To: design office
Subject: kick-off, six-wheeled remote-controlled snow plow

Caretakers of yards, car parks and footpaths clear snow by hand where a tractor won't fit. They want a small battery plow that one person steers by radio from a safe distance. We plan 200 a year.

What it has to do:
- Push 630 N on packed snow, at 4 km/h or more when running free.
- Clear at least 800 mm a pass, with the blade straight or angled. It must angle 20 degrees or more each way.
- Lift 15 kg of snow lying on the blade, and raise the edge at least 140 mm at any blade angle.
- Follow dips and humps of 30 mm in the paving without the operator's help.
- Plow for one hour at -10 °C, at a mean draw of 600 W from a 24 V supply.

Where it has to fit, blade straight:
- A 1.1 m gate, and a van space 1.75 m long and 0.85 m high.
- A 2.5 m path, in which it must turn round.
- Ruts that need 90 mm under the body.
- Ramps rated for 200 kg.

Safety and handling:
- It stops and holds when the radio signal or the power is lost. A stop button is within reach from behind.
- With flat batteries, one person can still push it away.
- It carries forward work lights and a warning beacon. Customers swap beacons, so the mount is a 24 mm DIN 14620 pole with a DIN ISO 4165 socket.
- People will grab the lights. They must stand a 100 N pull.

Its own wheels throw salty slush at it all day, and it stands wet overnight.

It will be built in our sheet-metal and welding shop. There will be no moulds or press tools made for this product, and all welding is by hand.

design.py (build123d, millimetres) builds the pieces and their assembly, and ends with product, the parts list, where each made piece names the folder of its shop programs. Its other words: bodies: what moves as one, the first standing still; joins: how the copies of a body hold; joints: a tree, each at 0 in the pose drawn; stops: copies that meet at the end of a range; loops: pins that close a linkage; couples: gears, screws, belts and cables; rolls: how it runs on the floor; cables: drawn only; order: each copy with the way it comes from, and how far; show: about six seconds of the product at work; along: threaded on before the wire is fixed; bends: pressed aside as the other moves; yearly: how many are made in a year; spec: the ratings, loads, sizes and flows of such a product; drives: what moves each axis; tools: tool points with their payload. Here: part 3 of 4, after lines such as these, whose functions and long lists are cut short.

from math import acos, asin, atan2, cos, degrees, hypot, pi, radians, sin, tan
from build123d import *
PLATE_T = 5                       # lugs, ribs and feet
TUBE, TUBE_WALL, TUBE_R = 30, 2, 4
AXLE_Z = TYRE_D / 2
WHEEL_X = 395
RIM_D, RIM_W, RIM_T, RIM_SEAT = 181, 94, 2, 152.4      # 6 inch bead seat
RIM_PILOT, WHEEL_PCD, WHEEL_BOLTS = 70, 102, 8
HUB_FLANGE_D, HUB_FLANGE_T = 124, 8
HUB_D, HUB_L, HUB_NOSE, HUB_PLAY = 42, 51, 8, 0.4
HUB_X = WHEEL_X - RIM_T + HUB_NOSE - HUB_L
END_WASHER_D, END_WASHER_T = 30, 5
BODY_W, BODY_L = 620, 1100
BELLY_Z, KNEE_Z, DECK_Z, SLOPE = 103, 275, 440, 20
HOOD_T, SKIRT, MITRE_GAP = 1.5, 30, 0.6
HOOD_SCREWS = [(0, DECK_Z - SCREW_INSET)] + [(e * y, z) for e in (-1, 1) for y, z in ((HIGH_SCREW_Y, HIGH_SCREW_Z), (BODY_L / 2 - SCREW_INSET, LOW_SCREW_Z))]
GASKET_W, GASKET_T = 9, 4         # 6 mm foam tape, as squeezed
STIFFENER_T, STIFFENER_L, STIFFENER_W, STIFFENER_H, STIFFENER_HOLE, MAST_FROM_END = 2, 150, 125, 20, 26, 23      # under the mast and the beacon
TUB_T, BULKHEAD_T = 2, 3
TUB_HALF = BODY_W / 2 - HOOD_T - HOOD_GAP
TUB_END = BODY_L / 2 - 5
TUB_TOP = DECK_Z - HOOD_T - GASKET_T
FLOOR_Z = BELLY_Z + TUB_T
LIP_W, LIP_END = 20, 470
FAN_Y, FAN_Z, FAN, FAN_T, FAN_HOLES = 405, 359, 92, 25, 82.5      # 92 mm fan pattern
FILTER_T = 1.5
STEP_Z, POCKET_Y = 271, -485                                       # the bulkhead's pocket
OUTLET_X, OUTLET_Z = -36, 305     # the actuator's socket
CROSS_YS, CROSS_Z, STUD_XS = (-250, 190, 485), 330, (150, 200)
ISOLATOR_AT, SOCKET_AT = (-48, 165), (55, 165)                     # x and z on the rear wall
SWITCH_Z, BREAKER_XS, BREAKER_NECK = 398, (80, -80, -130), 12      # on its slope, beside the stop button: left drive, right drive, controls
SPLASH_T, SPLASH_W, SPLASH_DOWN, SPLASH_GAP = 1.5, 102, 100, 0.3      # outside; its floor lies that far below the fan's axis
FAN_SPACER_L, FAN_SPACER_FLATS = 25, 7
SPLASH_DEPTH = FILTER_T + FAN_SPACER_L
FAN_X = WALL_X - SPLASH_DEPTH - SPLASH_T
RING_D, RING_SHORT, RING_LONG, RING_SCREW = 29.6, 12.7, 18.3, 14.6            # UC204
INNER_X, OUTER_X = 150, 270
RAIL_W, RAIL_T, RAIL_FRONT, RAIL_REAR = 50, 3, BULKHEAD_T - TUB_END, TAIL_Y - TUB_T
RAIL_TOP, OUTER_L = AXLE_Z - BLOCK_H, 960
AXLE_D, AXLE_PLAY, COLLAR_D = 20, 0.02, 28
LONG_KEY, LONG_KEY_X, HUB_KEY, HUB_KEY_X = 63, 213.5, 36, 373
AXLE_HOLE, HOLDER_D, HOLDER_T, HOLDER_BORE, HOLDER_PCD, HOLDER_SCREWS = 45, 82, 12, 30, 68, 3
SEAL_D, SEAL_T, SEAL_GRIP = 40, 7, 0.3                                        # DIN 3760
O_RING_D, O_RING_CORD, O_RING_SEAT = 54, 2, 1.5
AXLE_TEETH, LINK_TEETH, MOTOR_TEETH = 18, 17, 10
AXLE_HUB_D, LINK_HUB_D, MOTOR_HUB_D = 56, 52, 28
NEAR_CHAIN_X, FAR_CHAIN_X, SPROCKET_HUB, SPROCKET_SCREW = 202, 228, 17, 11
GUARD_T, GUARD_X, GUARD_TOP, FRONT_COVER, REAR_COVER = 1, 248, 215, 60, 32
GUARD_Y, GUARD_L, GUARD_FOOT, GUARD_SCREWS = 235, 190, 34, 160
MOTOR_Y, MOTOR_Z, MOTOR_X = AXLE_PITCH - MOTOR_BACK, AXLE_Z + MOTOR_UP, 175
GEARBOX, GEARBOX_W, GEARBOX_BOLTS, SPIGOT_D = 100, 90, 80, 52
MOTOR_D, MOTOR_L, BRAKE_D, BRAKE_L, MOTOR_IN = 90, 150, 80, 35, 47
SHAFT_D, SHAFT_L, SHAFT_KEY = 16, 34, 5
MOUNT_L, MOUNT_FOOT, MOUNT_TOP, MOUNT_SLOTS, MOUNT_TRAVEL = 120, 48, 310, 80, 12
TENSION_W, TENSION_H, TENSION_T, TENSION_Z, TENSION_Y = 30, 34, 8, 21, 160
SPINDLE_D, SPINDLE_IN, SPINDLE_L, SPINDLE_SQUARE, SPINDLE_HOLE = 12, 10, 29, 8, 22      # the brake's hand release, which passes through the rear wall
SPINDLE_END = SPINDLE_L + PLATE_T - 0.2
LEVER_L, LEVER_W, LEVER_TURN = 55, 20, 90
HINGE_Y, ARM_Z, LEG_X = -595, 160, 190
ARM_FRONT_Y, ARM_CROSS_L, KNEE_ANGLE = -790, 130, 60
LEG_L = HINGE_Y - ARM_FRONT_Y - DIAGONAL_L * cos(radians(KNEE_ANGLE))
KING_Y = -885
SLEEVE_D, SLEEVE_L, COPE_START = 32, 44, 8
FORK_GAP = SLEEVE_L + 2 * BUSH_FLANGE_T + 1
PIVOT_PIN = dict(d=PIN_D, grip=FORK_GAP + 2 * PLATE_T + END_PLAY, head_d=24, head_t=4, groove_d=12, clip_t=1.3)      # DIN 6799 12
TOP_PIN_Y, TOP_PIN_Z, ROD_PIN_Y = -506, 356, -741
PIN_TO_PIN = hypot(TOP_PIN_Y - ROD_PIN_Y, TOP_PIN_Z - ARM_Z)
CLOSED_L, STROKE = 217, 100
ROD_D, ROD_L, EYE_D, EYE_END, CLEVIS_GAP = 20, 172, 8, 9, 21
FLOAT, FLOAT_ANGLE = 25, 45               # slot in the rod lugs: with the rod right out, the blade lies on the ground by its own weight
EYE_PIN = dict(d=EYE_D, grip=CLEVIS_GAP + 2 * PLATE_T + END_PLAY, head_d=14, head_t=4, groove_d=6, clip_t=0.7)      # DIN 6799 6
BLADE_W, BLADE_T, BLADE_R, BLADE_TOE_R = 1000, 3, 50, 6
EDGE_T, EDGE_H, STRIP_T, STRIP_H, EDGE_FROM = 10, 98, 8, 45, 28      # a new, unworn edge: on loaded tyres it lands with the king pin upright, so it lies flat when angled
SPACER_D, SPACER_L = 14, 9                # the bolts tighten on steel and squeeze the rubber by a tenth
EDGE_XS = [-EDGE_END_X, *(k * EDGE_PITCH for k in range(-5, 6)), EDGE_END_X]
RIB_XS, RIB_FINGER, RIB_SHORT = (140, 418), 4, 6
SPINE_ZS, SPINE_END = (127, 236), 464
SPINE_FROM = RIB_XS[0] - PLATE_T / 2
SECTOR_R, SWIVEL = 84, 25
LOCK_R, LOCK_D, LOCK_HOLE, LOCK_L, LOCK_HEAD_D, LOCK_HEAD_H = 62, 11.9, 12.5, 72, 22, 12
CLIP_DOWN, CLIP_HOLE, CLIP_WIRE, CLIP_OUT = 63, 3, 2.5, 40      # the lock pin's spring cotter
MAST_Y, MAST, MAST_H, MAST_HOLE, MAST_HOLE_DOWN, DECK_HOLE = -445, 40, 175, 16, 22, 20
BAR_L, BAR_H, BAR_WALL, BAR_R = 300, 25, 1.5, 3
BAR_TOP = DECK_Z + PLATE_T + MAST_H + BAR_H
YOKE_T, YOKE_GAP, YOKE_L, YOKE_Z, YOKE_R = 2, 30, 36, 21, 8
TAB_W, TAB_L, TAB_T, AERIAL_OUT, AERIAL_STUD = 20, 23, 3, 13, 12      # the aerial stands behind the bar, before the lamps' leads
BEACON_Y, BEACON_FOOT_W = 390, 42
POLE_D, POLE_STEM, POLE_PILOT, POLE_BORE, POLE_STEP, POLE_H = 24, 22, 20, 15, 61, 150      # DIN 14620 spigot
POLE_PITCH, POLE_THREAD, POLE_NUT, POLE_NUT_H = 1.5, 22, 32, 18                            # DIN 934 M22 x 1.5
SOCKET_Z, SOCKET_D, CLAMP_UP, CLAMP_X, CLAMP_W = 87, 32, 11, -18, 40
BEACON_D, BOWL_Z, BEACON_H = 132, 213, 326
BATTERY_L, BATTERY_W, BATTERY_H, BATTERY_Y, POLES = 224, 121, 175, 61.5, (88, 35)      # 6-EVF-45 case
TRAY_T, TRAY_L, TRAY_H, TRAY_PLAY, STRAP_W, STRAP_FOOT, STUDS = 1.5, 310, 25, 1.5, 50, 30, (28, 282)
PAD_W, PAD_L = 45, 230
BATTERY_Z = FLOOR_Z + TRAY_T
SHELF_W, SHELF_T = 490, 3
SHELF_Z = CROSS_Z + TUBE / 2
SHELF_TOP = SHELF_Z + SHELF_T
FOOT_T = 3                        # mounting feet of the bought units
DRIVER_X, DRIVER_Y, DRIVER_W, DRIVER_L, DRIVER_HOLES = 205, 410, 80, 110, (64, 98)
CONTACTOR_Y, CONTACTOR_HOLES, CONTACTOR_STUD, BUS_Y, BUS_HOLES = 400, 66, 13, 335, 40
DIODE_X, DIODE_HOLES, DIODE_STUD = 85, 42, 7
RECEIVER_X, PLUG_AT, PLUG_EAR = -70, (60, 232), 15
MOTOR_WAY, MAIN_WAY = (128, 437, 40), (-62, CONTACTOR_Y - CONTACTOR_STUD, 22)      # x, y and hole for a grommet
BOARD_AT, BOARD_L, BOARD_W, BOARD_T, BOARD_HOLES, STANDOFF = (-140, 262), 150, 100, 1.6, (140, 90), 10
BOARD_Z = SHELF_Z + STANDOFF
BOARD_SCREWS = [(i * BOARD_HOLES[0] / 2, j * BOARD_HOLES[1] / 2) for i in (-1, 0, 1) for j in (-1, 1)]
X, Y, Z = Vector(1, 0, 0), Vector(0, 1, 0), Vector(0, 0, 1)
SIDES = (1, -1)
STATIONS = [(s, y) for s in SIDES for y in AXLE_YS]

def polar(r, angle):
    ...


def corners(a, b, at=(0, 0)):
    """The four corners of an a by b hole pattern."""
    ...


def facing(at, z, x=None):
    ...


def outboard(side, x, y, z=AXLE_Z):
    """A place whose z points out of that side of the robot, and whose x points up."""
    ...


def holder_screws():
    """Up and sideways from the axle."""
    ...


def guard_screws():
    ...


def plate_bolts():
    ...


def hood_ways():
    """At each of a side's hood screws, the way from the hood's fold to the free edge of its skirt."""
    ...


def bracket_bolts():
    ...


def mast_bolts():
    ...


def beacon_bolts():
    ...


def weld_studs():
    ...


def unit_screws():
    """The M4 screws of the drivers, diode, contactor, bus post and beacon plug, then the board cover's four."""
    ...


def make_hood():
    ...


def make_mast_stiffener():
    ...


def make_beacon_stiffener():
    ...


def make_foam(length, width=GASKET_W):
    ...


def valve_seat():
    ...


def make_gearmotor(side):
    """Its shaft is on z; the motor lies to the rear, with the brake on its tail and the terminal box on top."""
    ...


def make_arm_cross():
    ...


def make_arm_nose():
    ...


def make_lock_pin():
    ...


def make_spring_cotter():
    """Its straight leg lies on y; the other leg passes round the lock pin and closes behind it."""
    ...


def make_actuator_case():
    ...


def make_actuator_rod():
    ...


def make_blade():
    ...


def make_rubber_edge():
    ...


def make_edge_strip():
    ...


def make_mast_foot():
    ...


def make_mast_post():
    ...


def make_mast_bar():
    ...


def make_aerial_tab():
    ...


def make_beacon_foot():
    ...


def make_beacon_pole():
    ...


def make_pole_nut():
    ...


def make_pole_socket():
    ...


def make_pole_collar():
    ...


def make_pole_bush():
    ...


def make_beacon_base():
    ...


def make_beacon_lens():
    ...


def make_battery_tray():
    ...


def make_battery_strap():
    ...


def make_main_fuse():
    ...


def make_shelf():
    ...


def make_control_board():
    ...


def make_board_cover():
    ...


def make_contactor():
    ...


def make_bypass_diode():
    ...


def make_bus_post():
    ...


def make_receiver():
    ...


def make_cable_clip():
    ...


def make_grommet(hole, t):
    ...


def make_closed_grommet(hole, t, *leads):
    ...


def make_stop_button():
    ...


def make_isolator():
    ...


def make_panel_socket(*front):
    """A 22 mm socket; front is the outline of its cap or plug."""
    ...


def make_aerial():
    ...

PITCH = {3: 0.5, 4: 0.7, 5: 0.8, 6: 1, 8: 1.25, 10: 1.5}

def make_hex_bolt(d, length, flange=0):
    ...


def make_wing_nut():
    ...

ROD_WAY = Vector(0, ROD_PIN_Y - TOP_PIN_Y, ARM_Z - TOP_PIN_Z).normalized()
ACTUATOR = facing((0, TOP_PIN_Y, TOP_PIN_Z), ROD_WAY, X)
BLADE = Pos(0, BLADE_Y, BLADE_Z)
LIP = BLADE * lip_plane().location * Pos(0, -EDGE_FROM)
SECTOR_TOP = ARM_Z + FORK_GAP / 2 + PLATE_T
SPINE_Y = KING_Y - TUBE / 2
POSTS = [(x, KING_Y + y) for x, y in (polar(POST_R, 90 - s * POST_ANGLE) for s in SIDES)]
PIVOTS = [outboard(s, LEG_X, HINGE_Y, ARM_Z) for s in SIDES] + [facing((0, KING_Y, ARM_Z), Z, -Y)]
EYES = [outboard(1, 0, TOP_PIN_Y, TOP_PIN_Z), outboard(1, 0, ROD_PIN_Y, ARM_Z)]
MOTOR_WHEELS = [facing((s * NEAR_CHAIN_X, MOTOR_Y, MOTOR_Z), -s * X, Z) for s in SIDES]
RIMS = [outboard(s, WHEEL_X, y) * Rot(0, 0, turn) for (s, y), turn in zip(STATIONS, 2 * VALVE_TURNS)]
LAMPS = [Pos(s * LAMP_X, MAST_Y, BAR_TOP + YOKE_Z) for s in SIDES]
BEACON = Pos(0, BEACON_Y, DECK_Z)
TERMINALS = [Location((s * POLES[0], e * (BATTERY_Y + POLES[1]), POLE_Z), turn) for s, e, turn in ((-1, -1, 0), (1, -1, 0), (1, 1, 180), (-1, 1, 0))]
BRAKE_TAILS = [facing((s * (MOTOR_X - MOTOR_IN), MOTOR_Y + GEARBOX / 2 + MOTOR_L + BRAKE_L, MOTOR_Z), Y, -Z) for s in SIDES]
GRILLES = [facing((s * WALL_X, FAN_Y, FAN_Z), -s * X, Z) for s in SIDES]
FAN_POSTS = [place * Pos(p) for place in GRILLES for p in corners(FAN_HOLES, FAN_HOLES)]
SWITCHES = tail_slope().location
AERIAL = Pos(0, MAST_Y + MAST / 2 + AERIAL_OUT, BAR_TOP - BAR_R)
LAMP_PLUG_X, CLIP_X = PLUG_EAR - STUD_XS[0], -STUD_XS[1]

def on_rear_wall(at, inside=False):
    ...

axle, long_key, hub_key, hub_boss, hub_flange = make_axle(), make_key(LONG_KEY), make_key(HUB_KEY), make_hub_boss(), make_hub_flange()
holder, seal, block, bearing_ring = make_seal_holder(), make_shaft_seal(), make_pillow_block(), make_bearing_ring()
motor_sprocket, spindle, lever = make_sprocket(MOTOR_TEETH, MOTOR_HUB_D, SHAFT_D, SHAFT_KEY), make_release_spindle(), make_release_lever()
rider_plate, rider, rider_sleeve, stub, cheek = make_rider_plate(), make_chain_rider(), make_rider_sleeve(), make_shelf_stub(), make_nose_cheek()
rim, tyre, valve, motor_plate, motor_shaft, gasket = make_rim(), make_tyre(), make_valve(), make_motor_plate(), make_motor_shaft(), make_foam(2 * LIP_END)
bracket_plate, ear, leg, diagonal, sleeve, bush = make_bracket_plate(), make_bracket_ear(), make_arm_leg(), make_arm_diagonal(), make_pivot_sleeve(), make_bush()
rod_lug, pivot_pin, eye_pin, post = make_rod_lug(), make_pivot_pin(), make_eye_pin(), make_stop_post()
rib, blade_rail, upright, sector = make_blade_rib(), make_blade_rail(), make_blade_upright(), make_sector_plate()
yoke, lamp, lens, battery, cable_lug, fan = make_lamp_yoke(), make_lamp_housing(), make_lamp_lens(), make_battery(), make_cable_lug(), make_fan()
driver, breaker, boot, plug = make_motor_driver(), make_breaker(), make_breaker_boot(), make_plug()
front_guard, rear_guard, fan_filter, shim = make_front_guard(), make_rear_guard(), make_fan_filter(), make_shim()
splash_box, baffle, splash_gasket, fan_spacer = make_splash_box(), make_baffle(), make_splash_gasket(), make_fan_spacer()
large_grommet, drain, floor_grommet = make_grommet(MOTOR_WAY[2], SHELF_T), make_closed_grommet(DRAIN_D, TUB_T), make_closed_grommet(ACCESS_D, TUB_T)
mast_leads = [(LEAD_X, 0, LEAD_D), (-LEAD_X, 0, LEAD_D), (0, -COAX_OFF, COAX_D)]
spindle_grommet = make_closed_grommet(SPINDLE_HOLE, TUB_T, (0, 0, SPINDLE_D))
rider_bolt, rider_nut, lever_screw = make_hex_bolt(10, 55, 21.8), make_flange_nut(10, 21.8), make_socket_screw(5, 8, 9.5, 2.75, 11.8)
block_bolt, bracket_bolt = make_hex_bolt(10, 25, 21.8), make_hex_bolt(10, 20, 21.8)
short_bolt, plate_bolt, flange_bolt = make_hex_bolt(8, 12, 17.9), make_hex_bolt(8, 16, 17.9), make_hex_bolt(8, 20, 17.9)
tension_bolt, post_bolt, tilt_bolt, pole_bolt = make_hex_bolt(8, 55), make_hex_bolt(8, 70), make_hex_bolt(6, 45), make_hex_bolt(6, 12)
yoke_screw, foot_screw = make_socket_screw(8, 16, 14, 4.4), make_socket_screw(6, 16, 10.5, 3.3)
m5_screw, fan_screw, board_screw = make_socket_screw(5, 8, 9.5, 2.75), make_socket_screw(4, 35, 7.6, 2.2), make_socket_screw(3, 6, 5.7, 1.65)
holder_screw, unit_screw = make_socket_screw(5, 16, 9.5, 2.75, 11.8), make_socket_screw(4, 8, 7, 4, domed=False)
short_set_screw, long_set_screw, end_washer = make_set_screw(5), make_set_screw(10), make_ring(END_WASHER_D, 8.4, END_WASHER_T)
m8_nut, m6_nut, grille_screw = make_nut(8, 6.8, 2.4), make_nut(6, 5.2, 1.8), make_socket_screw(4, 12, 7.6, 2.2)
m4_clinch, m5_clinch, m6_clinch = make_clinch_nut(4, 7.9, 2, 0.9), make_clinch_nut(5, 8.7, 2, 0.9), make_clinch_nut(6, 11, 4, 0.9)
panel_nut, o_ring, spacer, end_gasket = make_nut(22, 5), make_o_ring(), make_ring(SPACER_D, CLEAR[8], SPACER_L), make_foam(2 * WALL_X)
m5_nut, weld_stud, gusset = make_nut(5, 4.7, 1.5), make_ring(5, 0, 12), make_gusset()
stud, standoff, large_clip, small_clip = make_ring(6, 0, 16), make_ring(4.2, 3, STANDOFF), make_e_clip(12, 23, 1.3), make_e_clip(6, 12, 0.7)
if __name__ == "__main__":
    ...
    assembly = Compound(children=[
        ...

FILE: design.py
        *[facing((s * MOTOR_X, MOTOR_Y, RAIL_TOP), Z, s * X) * motor_plate for s in SIDES],  # Motor plate
        *[facing((x, y, RAIL_TOP - RAIL_T), -Z) * plate_bolt for x, y in plate_bolts()],  # Plate bolt
        *[facing((s * INNER_X, TENSION_Y, RAIL_TOP + TENSION_Z), -Y, X) * tension_bolt for s in SIDES],  # Tension bolt
        *[facing((s * INNER_X, MOTOR_Y - MOUNT_L / 2, RAIL_TOP + TENSION_Z), Y, X) * m8_nut for s in SIDES],  # M8 lock nut
        outboard(1, MOTOR_X, MOTOR_Y, MOTOR_Z) * make_gearmotor(1),  # Left gearmotor-1
        outboard(-1, MOTOR_X, MOTOR_Y, MOTOR_Z) * make_gearmotor(-1),  # Right gearmotor-1
        outboard(1, MOTOR_X, MOTOR_Y, MOTOR_Z) * motor_shaft,  # Left motor shaft-1
        outboard(-1, MOTOR_X, MOTOR_Y, MOTOR_Z) * motor_shaft,  # Right motor shaft-1
        BRAKE_TAILS[0] * spindle,  # Left release spindle-1
        BRAKE_TAILS[1] * spindle,  # Right release spindle-1
        *[on_rear_wall((s * (MOTOR_X - MOTOR_IN), MOTOR_Z)) * Pos(0, 0, -TUB_T) * spindle_grommet for s in SIDES],  # Spindle grommet
        *[place * Pos(0, 0, SPINDLE_L) * lever for place in BRAKE_TAILS],  # Release lever
        *[place * Pos(0, 0, SPINDLE_L + PLATE_T) * lever_screw for place in BRAKE_TAILS],  # Lever screw
        *[place * motor_sprocket for place in MOTOR_WHEELS],  # Motor sprocket
        *[outboard(s, MOTOR_X + PLATE_T, y, z) * flange_bolt for s in SIDES for y, z in corners(GEARBOX_BOLTS, GEARBOX_BOLTS, (MOTOR_Y, MOTOR_Z))],  # Motor bolt
        *[facing((s * GUARD_X, -GUARD_Y, RAIL_TOP), Z, s * X) * front_guard for s in SIDES],  # Front guard
        *[facing((s * GUARD_X, GUARD_Y, RAIL_TOP), Z, s * X) * rear_guard for s in SIDES],  # Rear guard
        *[Pos(s * OUTER_X, y, RAIL_TOP + GUARD_T) * m5_screw for s in SIDES for y in guard_screws()],  # Guard screw
        *[outboard(s, TUB_HALF, y) * holder for s, y in STATIONS],  # Seal holder
        *[outboard(s, TUB_HALF + HOLDER_T - SEAL_T, y) * seal for s, y in STATIONS],  # Shaft seal
        *[outboard(s, TUB_HALF + O_RING_SEAT / 2, y) * o_ring for s, y in STATIONS],  # O-ring
        *[outboard(s, TUB_HALF + HOLDER_T, y) * Pos(p) * holder_screw for s, y in STATIONS for p in holder_screws()],  # Holder screw
        *[outboard(s, HUB_KEY_X, y) * hub_key for s, y in STATIONS],  # Hub key
        *[outboard(s, HUB_X, y) * hub_boss for s, y in STATIONS],  # Hub boss
        *[outboard(s, WHEEL_X - RIM_T - HUB_FLANGE_T, y) * hub_flange for s, y in STATIONS],  # Hub flange
        *[outboard(s, HUB_X + HUB_L, y) * end_washer for s, y in STATIONS],  # End washer
        *[outboard(s, HUB_X + HUB_L + END_WASHER_T, y) * flange_bolt for s, y in STATIONS],  # End bolt
        *[place * rim for place in RIMS],  # Rim
        *[outboard(-1, -s * WHEEL_X, y) * tyre for s, y in STATIONS],  # Tyre
        *[place * valve_seat() * valve for place in RIMS],  # Valve
        *[place * Pos(*polar(WHEEL_PCD / 2, k * 360 / WHEEL_BOLTS), RIM_T) * short_bolt for place in RIMS for k in range(WHEEL_BOLTS)],  # Wheel bolt
        *[place * fan_filter for place in GRILLES],  # Fan filter
        *[place * splash_box for place in GRILLES],  # Splash box
        *[place * Pos(0, 0, SPLASH_DEPTH / 2) * baffle for place in GRILLES],  # Baffle
        *[place * splash_gasket for place in GRILLES],  # Splash gasket
        *[place * Pos(0, 0, FILTER_T) * fan_spacer for place in FAN_POSTS],  # Fan spacer
        *[facing((x, FAN_Y, FAN_Z), -X, Z) * fan for x in (FAN_X, FAN_T - FAN_X)],  # Fan
        *[place * Pos(0, 0, SPLASH_DEPTH + SPLASH_T + FAN_T) * fan_screw for place in FAN_POSTS],  # Fan screw
        *[place * facing((0, 0, -TUB_T), -Z) * grille_screw for place in FAN_POSTS],  # Grille screw
        SWITCHES * make_stop_button(),  # Stop button-1
        *[SWITCHES * Pos(x, 0, -TUB_T) * breaker for x in BREAKER_XS[:2]],  # Breaker
        SWITCHES * Pos(BREAKER_XS[2], 0, -TUB_T) * breaker,  # Control breaker-1
        *[SWITCHES * Pos(x, 0) * boot for x in BREAKER_XS],  # Breaker boot
        on_rear_wall(SOCKET_AT) * make_panel_socket((14, 12), (0, 12)),  # Charge socket-1
        on_rear_wall(ISOLATOR_AT) * Pos(0, 0, -TUB_T) * make_isolator(),  # Isolator-1
        *[place * panel_nut for place in (SWITCHES * facing((0, 0, -TUB_T), -Z, X), on_rear_wall(SOCKET_AT, True), on_rear_wall(ISOLATOR_AT))],  # Panel nut
        AERIAL * make_aerial(),  # Aerial-1
        AERIAL * facing((0, 0, -TAB_T), -Z) * m6_nut,  # M6 lock nut-1
        facing((OUTLET_X, POCKET_Y, OUTLET_Z), -Y, X) * make_panel_socket((12, 5), (12, 16), (9, 16), (9, 30), (5, 40), (0, 40)),  # Actuator socket-1
        facing((OUTLET_X, POCKET_Y + BULKHEAD_T, OUTLET_Z), Y, X) * panel_nut,  # Panel nut-4
        Pos(0, 0, FLOOR_Z) * make_battery_tray(),  # Battery tray-1
        *[facing((0, e * BATTERY_Y, BATTERY_Z), Z, e * X) * battery for e in (-1, 1)],  # Battery
        Pos(0, 0, BATTERY_Z) * make_battery_strap(),  # Battery strap-1
        Pos(0, 0, BATTERY_Z + BATTERY_H) * make_foam(PAD_L, PAD_W),  # Battery pad-1
        *[Pos(x, y, BATTERY_Z + TRAY_T) * m6_nut for x, y in corners(*STUDS)],  # M6 lock nut
        *[place * cable_lug for place in TERMINALS[:3]],  # Cable lug
        TERMINALS[3] * make_main_fuse(),  # Main fuse-1
        *[place * Pos(0, 0, 2) * pole_bolt for place in TERMINALS],  # Terminal bolt
        Pos(0, 0, SHELF_Z) * make_shelf(),  # Shelf-1
        *[facing((x, y, SHELF_Z), -Z) * m4_clinch for x, y in unit_screws()],  # M4 clinch nut
        *[Pos(s * MOTOR_WAY[0], MOTOR_WAY[1], SHELF_Z) * large_grommet for s in SIDES],  # Large grommet
        Pos(*MAIN_WAY[:2], SHELF_Z) * make_grommet(MAIN_WAY[2], SHELF_T),  # Small grommet-1
        *[facing((s * DRIVER_X, DRIVER_Y, SHELF_TOP), Z, s * X) * driver for s in SIDES],  # Motor driver
        Pos(DIODE_X, CONTACTOR_Y, SHELF_TOP) * make_bypass_diode(),  # Bypass diode-1
        Pos(0, CONTACTOR_Y, SHELF_TOP) * make_contactor(),  # Contactor-1
        facing((0, BUS_Y, SHELF_TOP), Z, Y) * make_bus_post(),  # Bus post-1
        facing((RECEIVER_X, CROSS_YS[0], SHELF_Z), Z, Y) * make_receiver(),  # Receiver-1
        *[Pos(*BOARD_AT, SHELF_Z) * Pos(p) * standoff for p in BOARD_SCREWS],  # Standoff
        Pos(*BOARD_AT, BOARD_Z) * make_control_board(),  # Control board-1
        *[Pos(*BOARD_AT, BOARD_Z + BOARD_T) * Pos(p) * board_screw for p in BOARD_SCREWS],  # Board screw
        Pos(*BOARD_AT, SHELF_TOP) * make_board_cover(),  # Board cover-1
        *[Pos(x, y, SHELF_TOP + FOOT_T) * unit_screw for x, y in unit_screws()],  # Unit screw
        facing((*PLUG_AT, SHELF_TOP), Z, Y) * plug,  # Plug-1
        Pos(LAMP_PLUG_X, CROSS_YS[0], SHELF_Z) * plug,  # Plug-2
        Pos(CLIP_X, CROSS_YS[0], SHELF_Z) * make_cable_clip(),  # Cable clip-1
        *[Pos(x, y, SHELF_TOP) * m5_nut for x, y in weld_studs()],  # M5 lock nut

        *[Pos(s * (TUB_HALF - LIP_W / 2), 0, TUB_TOP) * gasket for s in SIDES],  # Side gasket
        *[Location((0, e * (LIP_END + GASKET_W / 2), TUB_TOP), 90) * end_gasket for e in (-1, 1)],  # End gasket
        *[facing((s * TUB_HALF, y, z), s * X, way) * shim for s in SIDES for (y, z), way in zip(HOOD_SCREWS, hood_ways())],  # Hood shim
        Location() * make_hood(),  # Hood-1
        Pos(0, MAST_Y, DECK_Z - HOOD_T) * make_mast_stiffener(),  # Mast stiffener-1
        Pos(0, BEACON_Y, DECK_Z - HOOD_T) * make_beacon_stiffener(),  # Beacon stiffener-1
        *[facing((x, y, DECK_Z - HOOD_T - STIFFENER_T), -Z) * m6_clinch for x, y in mast_bolts() + beacon_bolts()],  # M6 clinch nut
        *[outboard(s, BODY_W / 2, y, z) * short_bolt for s in SIDES for y, z in HOOD_SCREWS],  # Hood screw
        Pos(0, MAST_Y, DECK_Z) * make_mast_foot(),  # Mast foot-1
        Pos(0, MAST_Y, DECK_Z + PLATE_T) * make_mast_post(),  # Mast post-1
        Pos(0, MAST_Y, BAR_TOP - BAR_H / 2) * make_mast_bar(),  # Mast bar-1
        AERIAL * Pos(0, -AERIAL_OUT, -TAB_T) * make_aerial_tab(),  # Aerial tab-1
        facing((0, MAST_Y + MAST / 2 - TUBE_WALL, BAR_TOP - BAR_H - MAST_HOLE_DOWN), Y, X) * make_closed_grommet(MAST_HOLE, TUBE_WALL, *mast_leads),  # Mast grommet-1
        Pos(0, MAST_Y, DECK_Z - HOOD_T) * make_closed_grommet(MAST_HOLE, HOOD_T, *mast_leads),  # Deck grommet-1
        *[Pos(x, y, DECK_Z + PLATE_T) * foot_screw for x, y in mast_bolts() + beacon_bolts()],  # Foot screw
        *[place * Pos(0, 0, -YOKE_Z) * yoke for place in LAMPS],  # Lamp yoke
        *[place * Pos(0, 0, YOKE_T - YOKE_Z) * yoke_screw for place in LAMPS],  # Yoke screw
        *[place * facing((0, 0, -YOKE_Z - BAR_WALL), -Z) * m8_nut for place in LAMPS],  # M8 lock nut
        *[place * lamp for place in LAMPS],  # Lamp housing
        *[place * lens for place in LAMPS],  # Lamp lens
        *[place * outboard(s, YOKE_GAP / 2 + YOKE_T, 0, 0) * tilt_bolt for place, s in zip(LAMPS, SIDES)],  # Tilt bolt
        *[place * outboard(-s, YOKE_GAP / 2 + YOKE_T, 0, 0) * m6_nut for place, s in zip(LAMPS, SIDES)],  # M6 lock nut
        BEACON * make_beacon_foot(),  # Beacon foot-1
        BEACON * Pos(0, 0, PLATE_T) * make_pole_nut(),  # Pole nut-1
        BEACON * make_beacon_pole(),  # Beacon pole-1
        BEACON * Pos(0, 0, POLE_H) * make_pole_socket(),  # Pole socket-1
        BEACON * Pos(0, 0, POLE_STEP) * make_pole_collar(),  # Pole collar-1
        BEACON * make_pole_bush(),  # Pole bush-1
        BEACON * make_beacon_base(),  # Beacon base-1
        BEACON * Pos(0, 0, BOWL_Z) * make_beacon_lens(),  # Beacon lens-1
        BEACON * facing((CLAMP_X, -CLAMP_W / 2, SOCKET_Z + CLAMP_UP), -Y, Z) * make_hex_bolt(6, 50),  # Clamp bolt-1
        BEACON * facing((CLAMP_X, CLAMP_W / 2, SOCKET_Z + CLAMP_UP), Y, X) * make_wing_nut(),  # Wing nut-1
        *[facing((s * LEG_X, -TUB_END, ARM_Z), -Y, X) * bracket_plate for s in SIDES],  # Bracket plate
        *[facing((s * LEG_X + e * (FORK_GAP + PLATE_T) / 2, HINGE_Y, ARM_Z), X, Y) * ear for s in SIDES for e in SIDES],  # Bracket ear
        *[facing((x, -TUB_END - PLATE_T, z), -Y, X) * bracket_bolt for x, z in bracket_bolts()],  # Bracket bolt
        *[facing((s * LEG_X, HINGE_Y, ARM_Z), s * Z, -Y) * leg for s in SIDES],  # Arm leg
        *[facing((s * LEG_X, HINGE_Y - LEG_L, ARM_Z), s * Z, (*polar(1, -90 - s * KNEE_ANGLE), 0)) * diagonal for s in SIDES],  # Arm diagonal
        facing((0, ARM_FRONT_Y, ARM_Z), Z, -X) * make_arm_cross(),  # Arm cross-1
        facing((0, KING_Y, ARM_Z), Z, Y) * make_arm_nose(),  # Arm nose-1
        *[facing((0, KING_Y, ARM_Z + e * TUBE / 2), e * Z, Y) * cheek for e in SIDES],  # Nose cheek
        *[place * sleeve for place in PIVOTS],  # Pivot sleeve
        *[place * facing((0, 0, e * SLEEVE_L / 2), e * Z) * bush for place in PIVOTS for e in SIDES],  # Bush
        *[facing((s * (CLEVIS_GAP + PLATE_T) / 2, ROD_PIN_Y, ARM_Z), X, Y) * rod_lug for s in SIDES],  # Rod lug
        *[place * Pos(0, 0, PIVOT_PIN["grip"] / 2) * pivot_pin for place in PIVOTS],  # Pivot pin
        *[place * facing((0, 0, -PIVOT_PIN["grip"] / 2), -Z, -X) * large_clip for place in PIVOTS],  # Pivot clip
        ACTUATOR * make_actuator_case(),  # Actuator case-1
        ACTUATOR * Pos(0, 0, PIN_TO_PIN) * make_actuator_rod(),  # Actuator rod-1
        *[place * Pos(0, 0, EYE_PIN["grip"] / 2) * eye_pin for place in EYES],  # Eye pin
        *[place * facing((0, 0, -EYE_PIN["grip"] / 2), -Z, -X) * small_clip for place in EYES],  # Eye clip
        BLADE * make_blade(),  # Blade-1
        *[BLADE * facing((s * x, 0, 0), X, Y) * rib for s in SIDES for x in RIB_XS],  # Blade rib
        *[facing((s * SPINE_FROM, SPINE_Y, z), Z, s * X) * blade_rail for s in SIDES for z in SPINE_ZS],  # Blade rail
        *[facing((s * (x + (PLATE_T + TUBE) / 2), SPINE_Y, sum(SPINE_ZS) / 2), -Y, Z) * upright for s in SIDES for x in RIB_XS],  # Blade upright
        *[Pos(0, KING_Y, z) * sector for z in (ARM_Z - FORK_GAP / 2 - PLATE_T, ARM_Z + FORK_GAP / 2)],  # Sector plate
        *[Pos(x, y, ARM_Z) * post for x, y in POSTS],  # Stop post
        *[Pos(x, y, SECTOR_TOP) * post_bolt for x, y in POSTS],  # Post bolt
        *[facing((x, y, 2 * ARM_Z - SECTOR_TOP), -Z) * m8_nut for x, y in POSTS],  # M8 lock nut
        Pos(0, KING_Y + LOCK_R, SECTOR_TOP) * make_lock_pin(),  # Lock pin-1
        Pos(0, KING_Y + LOCK_R, SECTOR_TOP - CLIP_DOWN) * make_spring_cotter(),  # Spring cotter-1
        LIP * Pos(0, 0, BLADE_T / 2) * make_rubber_edge(),  # Rubber edge-1
        *[LIP * Pos(x, -STRIP_H / 2, BLADE_T / 2) * spacer for x in EDGE_XS],  # Edge spacer
        LIP * Pos(0, 0, BLADE_T / 2 + SPACER_L) * make_edge_strip(),  # Edge strip-1
        *[LIP * facing((x, -STRIP_H / 2, -BLADE_T / 2), -Z) * flange_bolt for x in EDGE_XS],  # Edge bolt
    ])


# ---- The product
def copies(piece, *numbers):
    return [f"{piece}-{n}" for n in numbers]


def first(piece, count, start=1):
    return copies(piece, *range(start, start + count))


def put(names, way, travel):
    return {"put": [names] if isinstance(names, str) else names, "from": tuple(way), "travel": travel}


def led(names, *moves):
    return {"put": [names] if isinstance(names, str) else names, "path": [tuple(m) for m in moves]}


def group(name, base, *steps):
    return {"group": name, "steps": [{"put": [base] if isinstance(base, str) else base}, *steps]}


def joined(how, names, *others):
    return [[name, other, how] for name in ([names] if isinstance(names, str) else names) for other in others]


def made(name, material, finish, **more):
    return {name: {"folder": name.lower().replace(" ", "_"), "material": material, "finish": finish, **more}}


def bought(name, what, finish=None, material=None, grams=None, threads=None, **more):
    given = dict(finish=finish, material=material, grams=grams, threads=threads, **more)
    return {name: {"bought": what, **{k: v for k, v in given.items() if v}}}


def thread(d, start, end, male=False, pitch=None):
    return {"male": male, "d": d, "pitch": pitch or PITCH[d], "from": tuple(start), "to": tuple(end)}


def bolt(name, standard, d, length, finish="zinc steel"):
    return bought(name, f"{standard} M{d}x{length}", finish, "bolt steel 23MnB4", threads=[thread(d, (0, 0, 0), -length * Z, True)])


def lead(d, finish, *points):
    """A cable on the chassis along straight runs, each corner rounded to four diameters."""
    points = [Vector(p) for p in points]
    ways = [(b - a).normalized() for a, b in zip(points, points[1:])]
    through = [(points[0], ways[0])]
    for corner, a, b in zip(points[1:], ways, ways[1:]):
        reach = 4 * d * max(tan(radians(a.get_angle(b)) / 2), 0.3)
        through += [(corner - a * reach, a), (corner + b * reach, b)]
    return {"d": d, "finish": finish, "through": [["frame", tuple(p), tuple(w)] for p, w in through + [(points[-1], ways[-1])]]}


def lift_angle(length):
    """How far the arm is raised when the actuator's pins are that far apart."""
    post, arm = hypot(TOP_PIN_Y - HINGE_Y, TOP_PIN_Z - ARM_Z), HINGE_Y - ROD_PIN_Y
    opening = lambda c: degrees(acos((post ** 2 + arm ** 2 - c ** 2) / (2 * post * arm)))
    return round(opening(PIN_TO_PIN) - opening(length), 1)


STEEL, STRONG, SHEET, BLACK, ZINC = "mild steel S235", "structural steel S355", "steel DC01", "black paint", "zinc steel"
WHEELS = [f"{side} {place} wheel" for side in ("left", "right") for place in ("front", "middle", "rear")]
SPROCKETS = [copies("Link sprocket", *link) + copies("Drive sprocket", *drive)
             for link, drive in (((1,), ()), ((2, 3), ()), ((4,), (1,)), ((5,), ()), ((6, 7), ()), ((8,), (2,)))]
SPROCKET_SCREWS = [copies("Long set screw", *n) for n in ((1,), (2, 3), (4, 9), (5,), (6, 7), (8, 10))]
HANDS = ((1, "Left", 1), (2, "Right", -1))
BEARING_UNIT, WHEEL_UNIT = "UCP204 pillow block bearing, 20 bore, greased for life", "pneumatic wheel 13x5.00-6, chevron tread on a two-piece welded steel rim"
ACTUATOR_UNIT = "linear actuator 24 V 72 W, 2500 N, 10 mm/s, 100 stroke, self-locking lead screw, limit switches, IP65"
LAMP_UNIT, BEACON_UNIT = "LED work lamp 24 V 18 W", "LED beacon 24 V 10 W for a DIN 14620 pole"
MOTOR_UNIT = "DC motor 24 V 500 W with right-angle bevel gearbox 22:1, 135 rpm, 32 N m, and spring brake with hand release and its switch"
RIDER_UNIT = "round chain rider 40 x 33, polyethylene on a steel sleeve for M10"
SERRATED = "serrated flange bolt DIN 6921"      # the other screws have a lock nut, or go in with threadlocker
RED, DARK, YELLOW_ZINC = "red rubber", "black rubber", "#b3a55f zinc steel"

pieces = {
    **made("Tub", STEEL, BLACK), **made("Bulkhead", STEEL, BLACK), **made("Rear wall", STEEL, BLACK),
    **made("Inner rail", STEEL, BLACK), **made("Outer rail", STEEL, BLACK), **made("Cross tube", STEEL, BLACK),
    **made("Brace tube", STEEL, BLACK), **made("Shelf stub", STEEL, BLACK), **made("Rider plate", STEEL, BLACK),
    **made("Gusset", STEEL, BLACK), **made("Actuator lug", STEEL, BLACK), **made("Tension lug", STEEL, BLACK), **made("Hood", SHEET, BLACK),
    **made("Mast stiffener", SHEET, ZINC), **made("Beacon stiffener", SHEET, ZINC),
    **made("Axle", "steel C45", ZINC), **made("Hub boss", STEEL, BLACK), **made("Hub flange", STEEL, BLACK),
    **made("Seal holder", "aluminium 6061-T6", "black anodised aluminium"), **made("Motor plate", STEEL, BLACK),
    **made("Release lever", STEEL, "#c0281e paint"), **made("Front guard", SHEET, ZINC), **made("Rear guard", SHEET, ZINC),
    **made("Battery tray", SHEET, ZINC), **made("Battery strap", SHEET, ZINC),
    **made("Shelf", "aluminium 5052-H32", "aluminium"), **made("Control board", "FR4", "green plastic"), **made("Board cover", "PA12", "grey plastic"),
    **made("Mast foot", STEEL, BLACK), **made("Mast post", STEEL, BLACK), **made("Mast bar", STEEL, BLACK), **made("Aerial tab", STEEL, BLACK),
    **made("Lamp yoke", "stainless steel 304", "stainless steel"),
    **made("Beacon foot", STEEL, YELLOW_ZINC), **made("Beacon pole", STEEL, YELLOW_ZINC),
    **made("Bracket plate", STEEL, BLACK), **made("Bracket ear", STEEL, BLACK),
    **made("Arm leg", STRONG, BLACK), **made("Arm diagonal", STRONG, BLACK), **made("Arm cross", STRONG, BLACK), **made("Arm nose", STRONG, BLACK),
    **made("Nose cheek", STRONG, BLACK), **made("Pivot sleeve", STEEL, BLACK), **made("Rod lug", STEEL, BLACK),
    **made("Pivot pin", "steel C45", ZINC), **made("Eye pin", "steel C45", ZINC), **made("Lock pin", "steel C45", ZINC),
    **made("Blade", STEEL, "#38383a paint"), **made("Blade rib", STEEL, BLACK), **made("Blade rail", STEEL, BLACK), **made("Blade upright", STEEL, BLACK),
    **made("Sector plate", STEEL, BLACK), **made("Stop post", "free-cutting steel 11SMnPb30", ZINC),
    **made("Rubber edge", "rubber NR", "black rubber"), **made("Edge strip", STEEL, "#45993f paint"),
    **made("Splash box", "aluminium 5052-H32", "black anodised aluminium"), **made("Baffle", "aluminium 5052-H32", "black anodised aluminium"),
    **bought("Pillow block", BEARING_UNIT, "#2f5c4a paint", "cast iron", 560),
    **bought("Bearing ring", BEARING_UNIT, "steel", "bearing steel 100Cr6", threads=[thread(6, (RING_D / 2, 0, RING_SCREW), (AXLE_D / 2, 0, RING_SCREW))]),
    **bought("Link sprocket", "sprocket ANSI 40, 17 teeth, 20 bore with keyway", "blackened steel", "steel C45", 360,
             [thread(6, (0, LINK_HUB_D / 2, SPROCKET_SCREW), (0, AXLE_D / 2, SPROCKET_SCREW))]),
    **bought("Drive sprocket", "sprocket ANSI 40, 18 teeth, 20 bore with keyway", "blackened steel", "steel C45", 420,
             [thread(6, (0, AXLE_HUB_D / 2, SPROCKET_SCREW), (0, AXLE_D / 2, SPROCKET_SCREW))]),
    **bought("Motor sprocket", "sprocket ANSI 40, 10 teeth, 16 bore with keyway", "blackened steel", "steel C45", 100,
             [thread(6, (0, MOTOR_HUB_D / 2, SPROCKET_SCREW), (0, SHAFT_D / 2, SPROCKET_SCREW))]),
    **bought("Link chain", "roller chain ANSI 40, 80 links", "steel", "steel C45", 630),
    **bought("Drive chain", "roller chain ANSI 40, 40 links", "steel", "steel C45", 310),
    **bought("Chain rider", RIDER_UNIT, "black plastic", "HDPE"), **bought("Rider sleeve", RIDER_UNIT, ZINC, STEEL),
    **bought("Sprocket key", "parallel key DIN 6885 A 6x6x63", "steel", "steel C45"), **bought("Hub key", "parallel key DIN 6885 A 6x6x36", "steel", "steel C45"),
    **bought("Shaft seal", "shaft seal DIN 3760 28x40x7", "black rubber", "rubber NBR", 8), **bought("O-ring", "ORING 50x2", material="rubber NBR"),
    **bought("Rim", WHEEL_UNIT, "white paint", SHEET, 1100), **bought("Tyre", WHEEL_UNIT, "#2a2a2c rubber", "rubber NR", 1700),
    **bought("Valve", WHEEL_UNIT, "black rubber", "rubber EPDM", 8),
    **{k: v for _, hand, _ in HANDS for k, v in {
        **bought(f"{hand} gearmotor", f"{MOTOR_UNIT}, {hand.lower()} hand", "dark grey paint", "aluminium A380", 6400,
                 [thread(8, (x, y, 0), (x, y, -20)) for x, y in corners(GEARBOX_BOLTS, GEARBOX_BOLTS)]),
        **bought(f"{hand} motor shaft", f"{MOTOR_UNIT}, {hand.lower()} hand", "steel", "alloy steel 42CrMo4"),
        **bought(f"{hand} release spindle", f"{MOTOR_UNIT}, {hand.lower()} hand", ZINC, "steel C45",
                 threads=[thread(5, (SPINDLE_END - 12) * Z, SPINDLE_END * Z)])}.items()},
    **bought("Actuator case", ACTUATOR_UNIT, "aluminium", "aluminium 6063-T6", 950),
    **bought("Actuator rod", ACTUATOR_UNIT, "stainless steel", "stainless steel 304", 200),
    **bought("Bush", "flanged plain bush 16x20x16, sintered bronze", "bronze", "sintered bronze"),
    **bought("Lamp housing", LAMP_UNIT, BLACK, "aluminium A380", 330), **bought("Lamp lens", LAMP_UNIT, "#d5d9e6 plastic", "PC", 35),
    **bought("Beacon base", BEACON_UNIT, "black plastic", "PA6", 330), **bought("Beacon lens", BEACON_UNIT, "#f07a18 plastic", "PC", 135),
    **bought("Pole collar", "rubber collar for a DIN 14620 pole", "black rubber", "rubber EPDM"),
    **bought("Pole nut", "hexagon nut DIN 934 M22x1.5", YELLOW_ZINC, "cold-heading steel C10C",
             threads=[thread(POLE_STEM, (0, 0, 0), POLE_NUT_H * Z, pitch=POLE_PITCH)]),
    **bought("Pole socket", "two-pole socket insert DIN ISO 4165, 24 V 16 A, for an 18 bore", "black plastic", "PA6-GF30 V0", 14),
    **bought("Pole bush", "push-in cable grommet for a 15 bore", "black rubber", "rubber EPDM"),
    **bought("Battery", "sealed lead-acid traction battery 6-EVF-45, 12 V, 45 Ah at the 3 hour rate", "dark grey plastic", "ABS", 13300,
             [thread(6, (s * POLES[0], POLES[1], BATTERY_H + 3), (s * POLES[0], POLES[1], BATTERY_H - 11)) for s in SIDES]),
    **bought("Cable lug", "cable lug terminal DIN 46235 16-6", "copper", "copper"),
    **bought("Main fuse", "battery terminal fuse 58 V 125 A", "red plastic", "PA6-GF30 V0", 70),
    **bought("Isolator", "battery isolator switch 48 V 150 A", "red plastic", "PA6-GF30 V0", 160, [thread(22, (0, 0, 0), 20 * Z, True, 1.5)]),
    **bought("Stop button", "emergency stop switch, 22 mm, latching, 24 V 6 A, IP65", "red plastic", "PA6-GF30 V0", 50, [thread(22, (0, 0, 0), -14 * Z, True, 1.5)]),
    **bought("Charge socket", "charge socket 24 V 10 A with fuse and cap, IP65", "black plastic", "PA6-GF30 V0", 30, [thread(22, (0, 0, 0), -14 * Z, True, 1.5)]),
    **bought("Actuator socket", "keyed two-pole panel socket and plug 24 V 10 A, IP67", "black plastic", "PA6-GF30 V0", 35,
             [thread(22, (0, 0, 0), -14 * Z, True, 1.5)]),
    **bought("Panel nut", "panel nut M22x1.5", "black plastic", "PA6-GF30", threads=[thread(22, (0, 0, 0), 5 * Z, pitch=1.5)]),
    **bought("Aerial", "stub antenna 2.4 GHz, panel mount", "black plastic", "ABS", 12, [thread(6, (0, 0, 0), -AERIAL_STUD * Z, True)]),
    **bought("Contactor", "contactor 150 A, coil 24 V 8 W", "black plastic", "PA6-GF30 V0", 400),
    **bought("Bypass diode", "diode module 100 V 70 A", "black plastic", "PA6-GF30 V0", 60),
    **bought("Breaker", "push-to-reset panel circuit breaker 24 V 60 A", "black plastic", "PA6-GF30 V0", 35, [thread(BREAKER_NECK, (0, 0, 0), 11 * Z, True, 1)]),
    **bought("Control breaker", "push-to-reset panel circuit breaker 24 V 10 A", "black plastic", "PA6-GF30 V0", 35, [thread(BREAKER_NECK, (0, 0, 0), 11 * Z, True, 1)]),
    **bought("Breaker boot", "sealing boot with nut M12x1, IP65", "black plastic", "PVC", 4, [thread(BREAKER_NECK, (0, 0, 0), 10 * Z, pitch=1)]),
    **bought("Bus post", "bus terminal post M8, 150 A", "black plastic", "PA6-GF30 V0", 45),
    **bought("Motor driver", "brushed motor driver 24 V 60 A with current limit, RC and enable inputs, and keyed plugs", "aluminium", "aluminium 6063-T6", 330),
    **bought("Receiver", "RC receiver 2.4 GHz, six channels, serial output, fail-safe, 5 V 0.2 W", "black plastic", "ABS", 15),
    **bought("Plug", "keyed two-pole plug and socket 24 V 14 A, IP67", "black plastic", "PA6", 12),
    **bought("Fan", "fan 92x25, 24 V 2 W", "black plastic", "PBT-GF30", 95),
    **bought("Fan filter", "fan filter 92 mm, stainless mesh in a frame", "blackened steel", "stainless steel 304", 12),
    **bought("Fan spacer", "hexagon spacer M4x25, 7 across flats, tapped through", "stainless steel", "stainless steel 304",
             threads=[thread(4, (0, 0, 0), FAN_SPACER_L * Z)]),
    **bought("Hood shim", "slotted shim 24x24x1.5 for M8", "blackened steel", "stainless steel 304"),      # thinner or thicker to suit the gap
    **bought("Drain grommet", "slit drain grommet for a 16 hole", "black rubber", "rubber EPDM"),
    **bought("Floor grommet", "blanking grommet for a 32 hole", "black rubber", "rubber EPDM"),
    **bought("Spindle grommet", "membrane grommet for a 22 hole", "black rubber", "rubber EPDM"),
    **bought("Cable clip", "nylon P-clip 5", "black plastic", "PA6"),
    **bought("Large grommet", "grommet for a 40 hole", "black rubber", "rubber EPDM"),
    **bought("Small grommet", "grommet for a 22 hole", "black rubber", "rubber EPDM"),
    **bought("Mast grommet", "membrane grommet for a 16 hole in 2 mm", "black rubber", "rubber EPDM"),
    **bought("Deck grommet", "membrane grommet for a 16 hole in 1.5 mm", "black rubber", "rubber EPDM"),
    **bought("Side gasket", "self-adhesive foam tape 9x6, 940 long", "black rubber", "foam"),
    **bought("End gasket", "self-adhesive foam tape 9x6, 610 long", "black rubber", "foam"),
    **bought("Splash gasket", "self-adhesive closed-cell foam tape 9x6, 560 long", "black rubber", "foam"),
    **bought("Battery pad", "self-adhesive foam tape 45x6, 230 long", "black rubber", "foam"),
    **bolt("Block bolt", SERRATED, 10, 25), **bolt("Bracket bolt", SERRATED, 10, 20), **bolt("Rider bolt", SERRATED, 10, 55),
    **bought("Rider nut", "serrated flange nut DIN 6923 M10", ZINC, "cold-heading steel C10C", threads=[thread(10, (0, 0, 0), 10 * Z)]),
    **bolt("Wheel bolt", SERRATED, 8, 12), **bolt("Hood screw", SERRATED, 8, 12), **bolt("Plate bolt", SERRATED, 8, 16),
    **bolt("Motor bolt", SERRATED, 8, 20), **bolt("End bolt", SERRATED, 8, 20), **bolt("Edge bolt", SERRATED, 8, 20),
    **bolt("Holder screw", "flanged button screw ISO 7380-2", 5, 16), **bolt("Lever screw", "flanged button screw ISO 7380-2", 5, 8),
    **bought("Tension bolt", "ISO4017 M8x55"), **bought("Post bolt", "ISO4017 M8x70"), **bought("Tilt bolt", "ISO4017 M6x45"),
    **bought("Terminal bolt", "ISO4017 M6x12"), **bought("Clamp bolt", "ISO4017 M6x50"), **bought("Wing nut", "DIN315 M6"),
    **bought("Yoke screw", "ISO7380 M8x16", ZINC), **bought("Foot screw", "ISO7380 M6x16", ZINC), **bought("Guard screw", "ISO7380 M5x8"),
    **bought("Fan screw", "ISO7380 M4x35", ZINC), **bought("Board screw", "ISO7380 M3x6"), **bought("Unit screw", "ISO4762 M4x8"),
    **bought("Grille screw", "ISO7380 M4x12", ZINC),
    **bought("Short set screw", "ISO4026 M6x5"), **bought("Long set screw", "ISO4026 M6x10"),
    **bought("M8 lock nut", "ISO7040 M8"), **bought("M6 lock nut", "ISO7040 M6"), **bought("M5 lock nut", "ISO7040 M5"),
    **bought("M10 weld nut", "weld nut DIN 929 M10", BLACK, "cold-heading steel C10C", threads=[thread(10, -Z, 8 * Z)]),
    **bought("M8 weld nut", "weld nut DIN 929 M8", BLACK, "cold-heading steel C10C", threads=[thread(8, -Z, 6.5 * Z)]),
    **bought("Weld stud", "weld stud ISO 13918 M5x12", "copper", "cold-heading steel C10C", threads=[thread(5, 12 * Z, Z, True)]),
    **bought("M4 clinch nut", "CLINCH M4"), **bought("M5 clinch nut", "CLINCH M5"), **bought("M6 clinch nut", "CLINCH M6"),
    **bought("Battery stud", "STUD M6x16"), **bought("Standoff", "STANDOFF M3x10"),
    **bought("End washer", "thick washer 8.4x30x5", ZINC, STEEL), **bought("Pivot clip", "DIN6799 12", "stainless steel"),
    **bought("Eye clip", "DIN6799 6", "stainless steel"), **bought("Edge spacer", "steel spacer sleeve 9x14x9", ZINC, STEEL),
    **bought("Spring cotter", "spring cotter clip DIN 11024 2.5", ZINC, "spring steel", flexible=True),
}

bodies = {"frame": ["Tub-1"]}
for k, wheel in enumerate(WHEELS, 1):
    bodies[wheel] = [f"{piece}-{k}" for piece in ("Axle", "Sprocket key", "Hub key", "Hub boss", "Hub flange", "End washer", "End bolt", "Rim", "Tyre", "Valve")]
    bodies[wheel] += first("Bearing ring", 2, 2 * k - 1) + first("Short set screw", 2, 2 * k - 1) + SPROCKETS[k - 1] + SPROCKET_SCREWS[k - 1]
    bodies[wheel] += first("Wheel bolt", WHEEL_BOLTS, WHEEL_BOLTS * (k - 1) + 1)
for k, hand, _ in HANDS:
    bodies[f"{hand.lower()} motor"] = [f"{hand} motor shaft-1", f"Motor sprocket-{k}", f"Short set screw-{12 + k}"]
    bodies[f"{hand.lower()} release"] = [f"{hand} release spindle-1", f"Release lever-{k}", f"Lever screw-{k}"]
bodies["arm"] = [*first("Arm leg", 2), *first("Arm diagonal", 2), "Arm cross-1", "Arm nose-1", *first("Pivot sleeve", 3), *first("Bush", 6),
                 *first("Nose cheek", 2), *first("Rod lug", 2)]
bodies["blade"] = ["Blade-1", *first("Blade rib", 4), *first("Blade rail", 4), *first("Blade upright", 4), *first("Sector plate", 2), *first("Stop post", 2),
                   *first("Post bolt", 2),
                   *copies("M8 lock nut", 5, 6), "Pivot pin-3", "Pivot clip-3", "Rubber edge-1", "Edge strip-1", *first("Edge bolt", len(EDGE_XS)),
                   *first("Edge spacer", len(EDGE_XS))]
bodies |= {"lock pin": ["Lock pin-1"], "cotter": ["Spring cotter-1"], "actuator": ["Actuator case-1"], "rod": ["Actuator rod-1"],
           "eye pin": ["Eye pin-2", "Eye clip-2"]}

# Welds are MIG fillets and stitches, on the hubs from the inboard side only; the weld nuts are tacked and the studs shot on.
# The splash boxes' corners and their baffles' three edges are TIG-welded before anodising.
# The end walls are welded tight to the tub, and their corner reliefs filled; the reliefs are drawn open
# "glue" is panel adhesive on the stiffeners, the tapes' own adhesive, a foam pad under the receiver, and the lenses' sealed seats
# "press" on the pole's collar and bush is rubber, stretched on or pushed in
joins = [
    *joined("weld", ["Bulkhead-1", "Rear wall-1", *first("Inner rail", 2), *first("Outer rail", 2), *first("Cross tube", 3), "Brace tube-1"], "Tub-1"),
    *joined("weld", first("Actuator lug", 2) + first("M10 weld nut", 8, 25) + ["Brace tube-1"], "Bulkhead-1"),
    *joined("weld", "Tub-1", *first("Gusset", 2), *first("M8 weld nut", 10, 5)),
    *joined("weld", first("Gusset", 2), "Bulkhead-1"), *joined("weld", first("Inner rail", 2), "Bulkhead-1", "Rear wall-1"),
    *(j for k in (1, 2) for j in joined("weld", first("Weld stud", 2, 2 * k - 1), f"Cross tube-{k}") + joined("weld", f"Shelf stub-{k}", "Cross tube-3", f"Weld stud-{k + 4}")),
    *joined("press", first("Battery stud", 4) + first("M5 clinch nut", 18), "Tub-1"), *joined("glue", first("Side gasket", 2), "Tub-1"),
    *joined("glue", "End gasket-1", "Bulkhead-1"), *joined("glue", "End gasket-2", "Rear wall-1"), *joined("glue", "Battery pad-1", "Battery strap-1"),
    *joined("glue", "Beacon lens-1", "Beacon base-1"), *(j for k in (1, 2) for j in joined("glue", f"Lamp lens-{k}", f"Lamp housing-{k}")),
    *joined("press", first("M6 clinch nut", 4), "Mast stiffener-1"), *joined("press", first("M6 clinch nut", 2, 5), "Beacon stiffener-1"),
    *joined("glue", ["Mast stiffener-1", "Beacon stiffener-1"], "Hood-1"),
    *joined("press", first("Standoff", 6) + first("M4 clinch nut", len(unit_screws())), "Shelf-1"),
    *joined("glue", "Receiver-1", "Cross tube-1"), *joined("snap", first("Spindle grommet", 2), "Rear wall-1"),
    *joined("snap", first("Large grommet", 2) + ["Small grommet-1"], "Shelf-1"), *joined("snap", "Mast grommet-1", "Mast post-1"),
    *joined("snap", "Deck grommet-1", "Hood-1"), *joined("snap", first("Drain grommet", 2) + first("Floor grommet", 4), "Tub-1"),
    *joined("weld", "Mast post-1", "Mast foot-1", "Mast bar-1"), *joined("weld", "Aerial tab-1", "Mast bar-1"), *joined("weld", "Pole nut-1", "Beacon foot-1"),
    *joined("press", ["Pole collar-1", "Pole bush-1", "Pole socket-1"], "Beacon pole-1"), *joined("clamp", "Beacon base-1", "Beacon pole-1"),
    *joined("weld", first("Nose cheek", 2), "Arm nose-1", "Arm cross-1"),
    *joined("weld", "Arm cross-1", "Arm nose-1", *first("Arm diagonal", 2), *first("Rod lug", 2)), *joined("weld", "Arm nose-1", "Pivot sleeve-3"),
    *joined("weld", first("Blade rib", 4) + first("Sector plate", 2), "Blade-1"), *joined("weld", first("Sector plate", 2), *copies("Blade rib", 1, 3)),
    *(j for k in (1, 2, 3) for j in joined("press", first("Bush", 2, 2 * k - 1), f"Pivot sleeve-{k}")),
    *(j for k in range(1, 7) for j in joined("weld", f"Hub flange-{k}", f"Hub boss-{k}") + joined("press", f"Shaft seal-{k}", f"Seal holder-{k}")),
]
for k, _, _ in HANDS:
    joins += joined("weld", first("M10 weld nut", 6, 6 * k - 5) + [f"Tension lug-{k}", f"Rider plate-{k}"], f"Inner rail-{k}")
    joins += joined("weld", first("M10 weld nut", 6, 6 * k + 7) + [f"Rider plate-{k + 2}"], f"Outer rail-{k}")
    joins += joined("weld", first("M8 weld nut", 2, 2 * k - 1) + [f"Tension lug-{k + 2}"], f"Motor plate-{k}")
    joins += joined("press", first("M5 clinch nut", 4, 4 * k + 15), f"Outer rail-{k}")
    joins += joined("weld", f"Baffle-{k}", f"Splash box-{k}") + joined("glue", f"Splash gasket-{k}", f"Splash box-{k}")
    joins += joined("weld", first("Bracket ear", 2, 2 * k - 1), f"Bracket plate-{k}") + joined("weld", f"Arm leg-{k}", f"Pivot sleeve-{k}", f"Arm diagonal-{k}")
    joins += joined("weld", first("Blade rail", 2, 2 * k - 1), *first("Blade rib", 2, 2 * k - 1), *first("Blade upright", 2, 2 * k - 1))

joints = [{"name": wheel, "type": "hinge", "on": "frame", "moves": wheel, "at": (s * OUTER_X, y, AXLE_Z), "axis": X} for wheel, (s, y) in zip(WHEELS, STATIONS)]
joints += [{"name": f"{hand.lower()} motor", "type": "hinge", "on": "frame", "moves": f"{hand.lower()} motor", "at": (s * MOTOR_X, MOTOR_Y, MOTOR_Z),
            "axis": X} for _, hand, s in HANDS]
joints += [{"name": f"{hand.lower()} release", "type": "hinge", "on": "frame", "moves": f"{hand.lower()} release", "at": BRAKE_TAILS[k - 1].position, "axis": s * Y,
            "range": [0, LEVER_TURN], "holds_by": [f"{hand} gearmotor-1", f"{hand} release spindle-1"]} for k, hand, s in HANDS]
joints += [
    {"name": "lift", "type": "hinge", "on": "frame", "moves": "arm", "at": (0, HINGE_Y, ARM_Z), "axis": -X,
     "range": [lift_angle(CLOSED_L + STROKE), lift_angle(CLOSED_L)], "after": {"float.slide": 0}},
    {"name": "actuator swing", "type": "hinge", "on": "frame", "moves": "actuator", "at": (0, TOP_PIN_Y, TOP_PIN_Z), "axis": X},
    {"name": "stroke", "type": "slide", "on": "actuator", "moves": "rod", "at": (0, ROD_PIN_Y, ARM_Z), "axis": ROD_WAY,
     "range": [CLOSED_L - PIN_TO_PIN, CLOSED_L + STROKE - PIN_TO_PIN]},
    # The arm hangs on the slot's upper end; when the blade lies on the ground, the rod runs on to its limit switch and the pin slides down the slot
    {"name": "float", "type": "turn-slide", "on": "arm", "moves": "eye pin", "at": (0, ROD_PIN_Y, ARM_Z), "axis": (0, *polar(-1, FLOAT_ANGLE)), "about": X,
     "range": {"slide": [0, FLOAT]}, "holds_by": "load"},
    {"name": "lock pin", "type": "slide", "on": "arm", "moves": "lock pin", "at": (0, KING_Y + LOCK_R, SECTOR_TOP), "axis": Z, "range": [0, LOCK_L + 4],
     "comes_out": True, "after": {"cotter": CLIP_OUT}, "holds_by": "hand"},
    # The cotter sits in the lock pin; it is listed on the arm because it is out before the pin moves
    {"name": "cotter", "type": "slide", "on": "arm", "moves": "cotter", "at": (0, KING_Y + LOCK_R, SECTOR_TOP - CLIP_DOWN), "axis": Y, "range": [0, CLIP_OUT],
     "comes_out": True, "holds_by": ["Spring cotter-1", "Lock pin-1"]},
    {"name": "swivel", "type": "hinge", "on": "arm", "moves": "blade", "at": (0, KING_Y, ARM_Z), "axis": Z, "range": [-SWIVEL, SWIVEL],
     "after": {"cotter": CLIP_OUT, "lock pin": LOCK_L + 4}, "holds_by": ["Lock pin-1", "Sector plate-2"]},
]

couples = []
for k, hand, _ in HANDS:
    side, n = hand.lower(), 4 * (k - 1)
    couples += [
        {"follows": f"{side} motor", "drive": f"{side} rear wheel", "between": [f"Motor sprocket-{k}", f"Drive sprocket-{k}"], "belt": f"Drive chain-{k}",
         "ratio": AXLE_TEETH / MOTOR_TEETH},
        {"follows": f"{side} middle wheel", "drive": f"{side} rear wheel", "between": copies("Link sprocket", n + 3, n + 4), "belt": f"Link chain-{2 * k}"},
        {"follows": f"{side} front wheel", "drive": f"{side} middle wheel", "between": copies("Link sprocket", n + 1, n + 2), "belt": f"Link chain-{2 * k - 1}"},
    ]

# Chassis weldment, coated before the axles go in
order = [{"put": ["Tub-1"]}, put(first("Battery stud", 4), -Z, 20),
         *(led([f"M8 weld nut-{5 * k}", *first("M8 weld nut", 2, 5 * k + 2), *first("M5 clinch nut", 9, 9 * k - 8)], -60 * s * X, 340 * Z) for k, _, s in HANDS)]
for k, _, s in HANDS:
    order += [group(f"inner rail {k}", f"Inner rail-{k}", put(first("M10 weld nut", 6, 6 * k - 5), -Z, 40), put(f"Tension lug-{k}", Z, 20),
                    put(f"Rider plate-{k}", s * X, 20)),
              group(f"outer rail {k}", f"Outer rail-{k}", put(first("M10 weld nut", 6, 6 * k + 7) + first("M5 clinch nut", 4, 4 * k + 15), -Z, 40),
                    put(f"Rider plate-{k + 2}", -s * X, 20)),
              led(f"@outer rail {k}", -30 * s * X, 400 * Z), put(f"@inner rail {k}", Z, 400)]
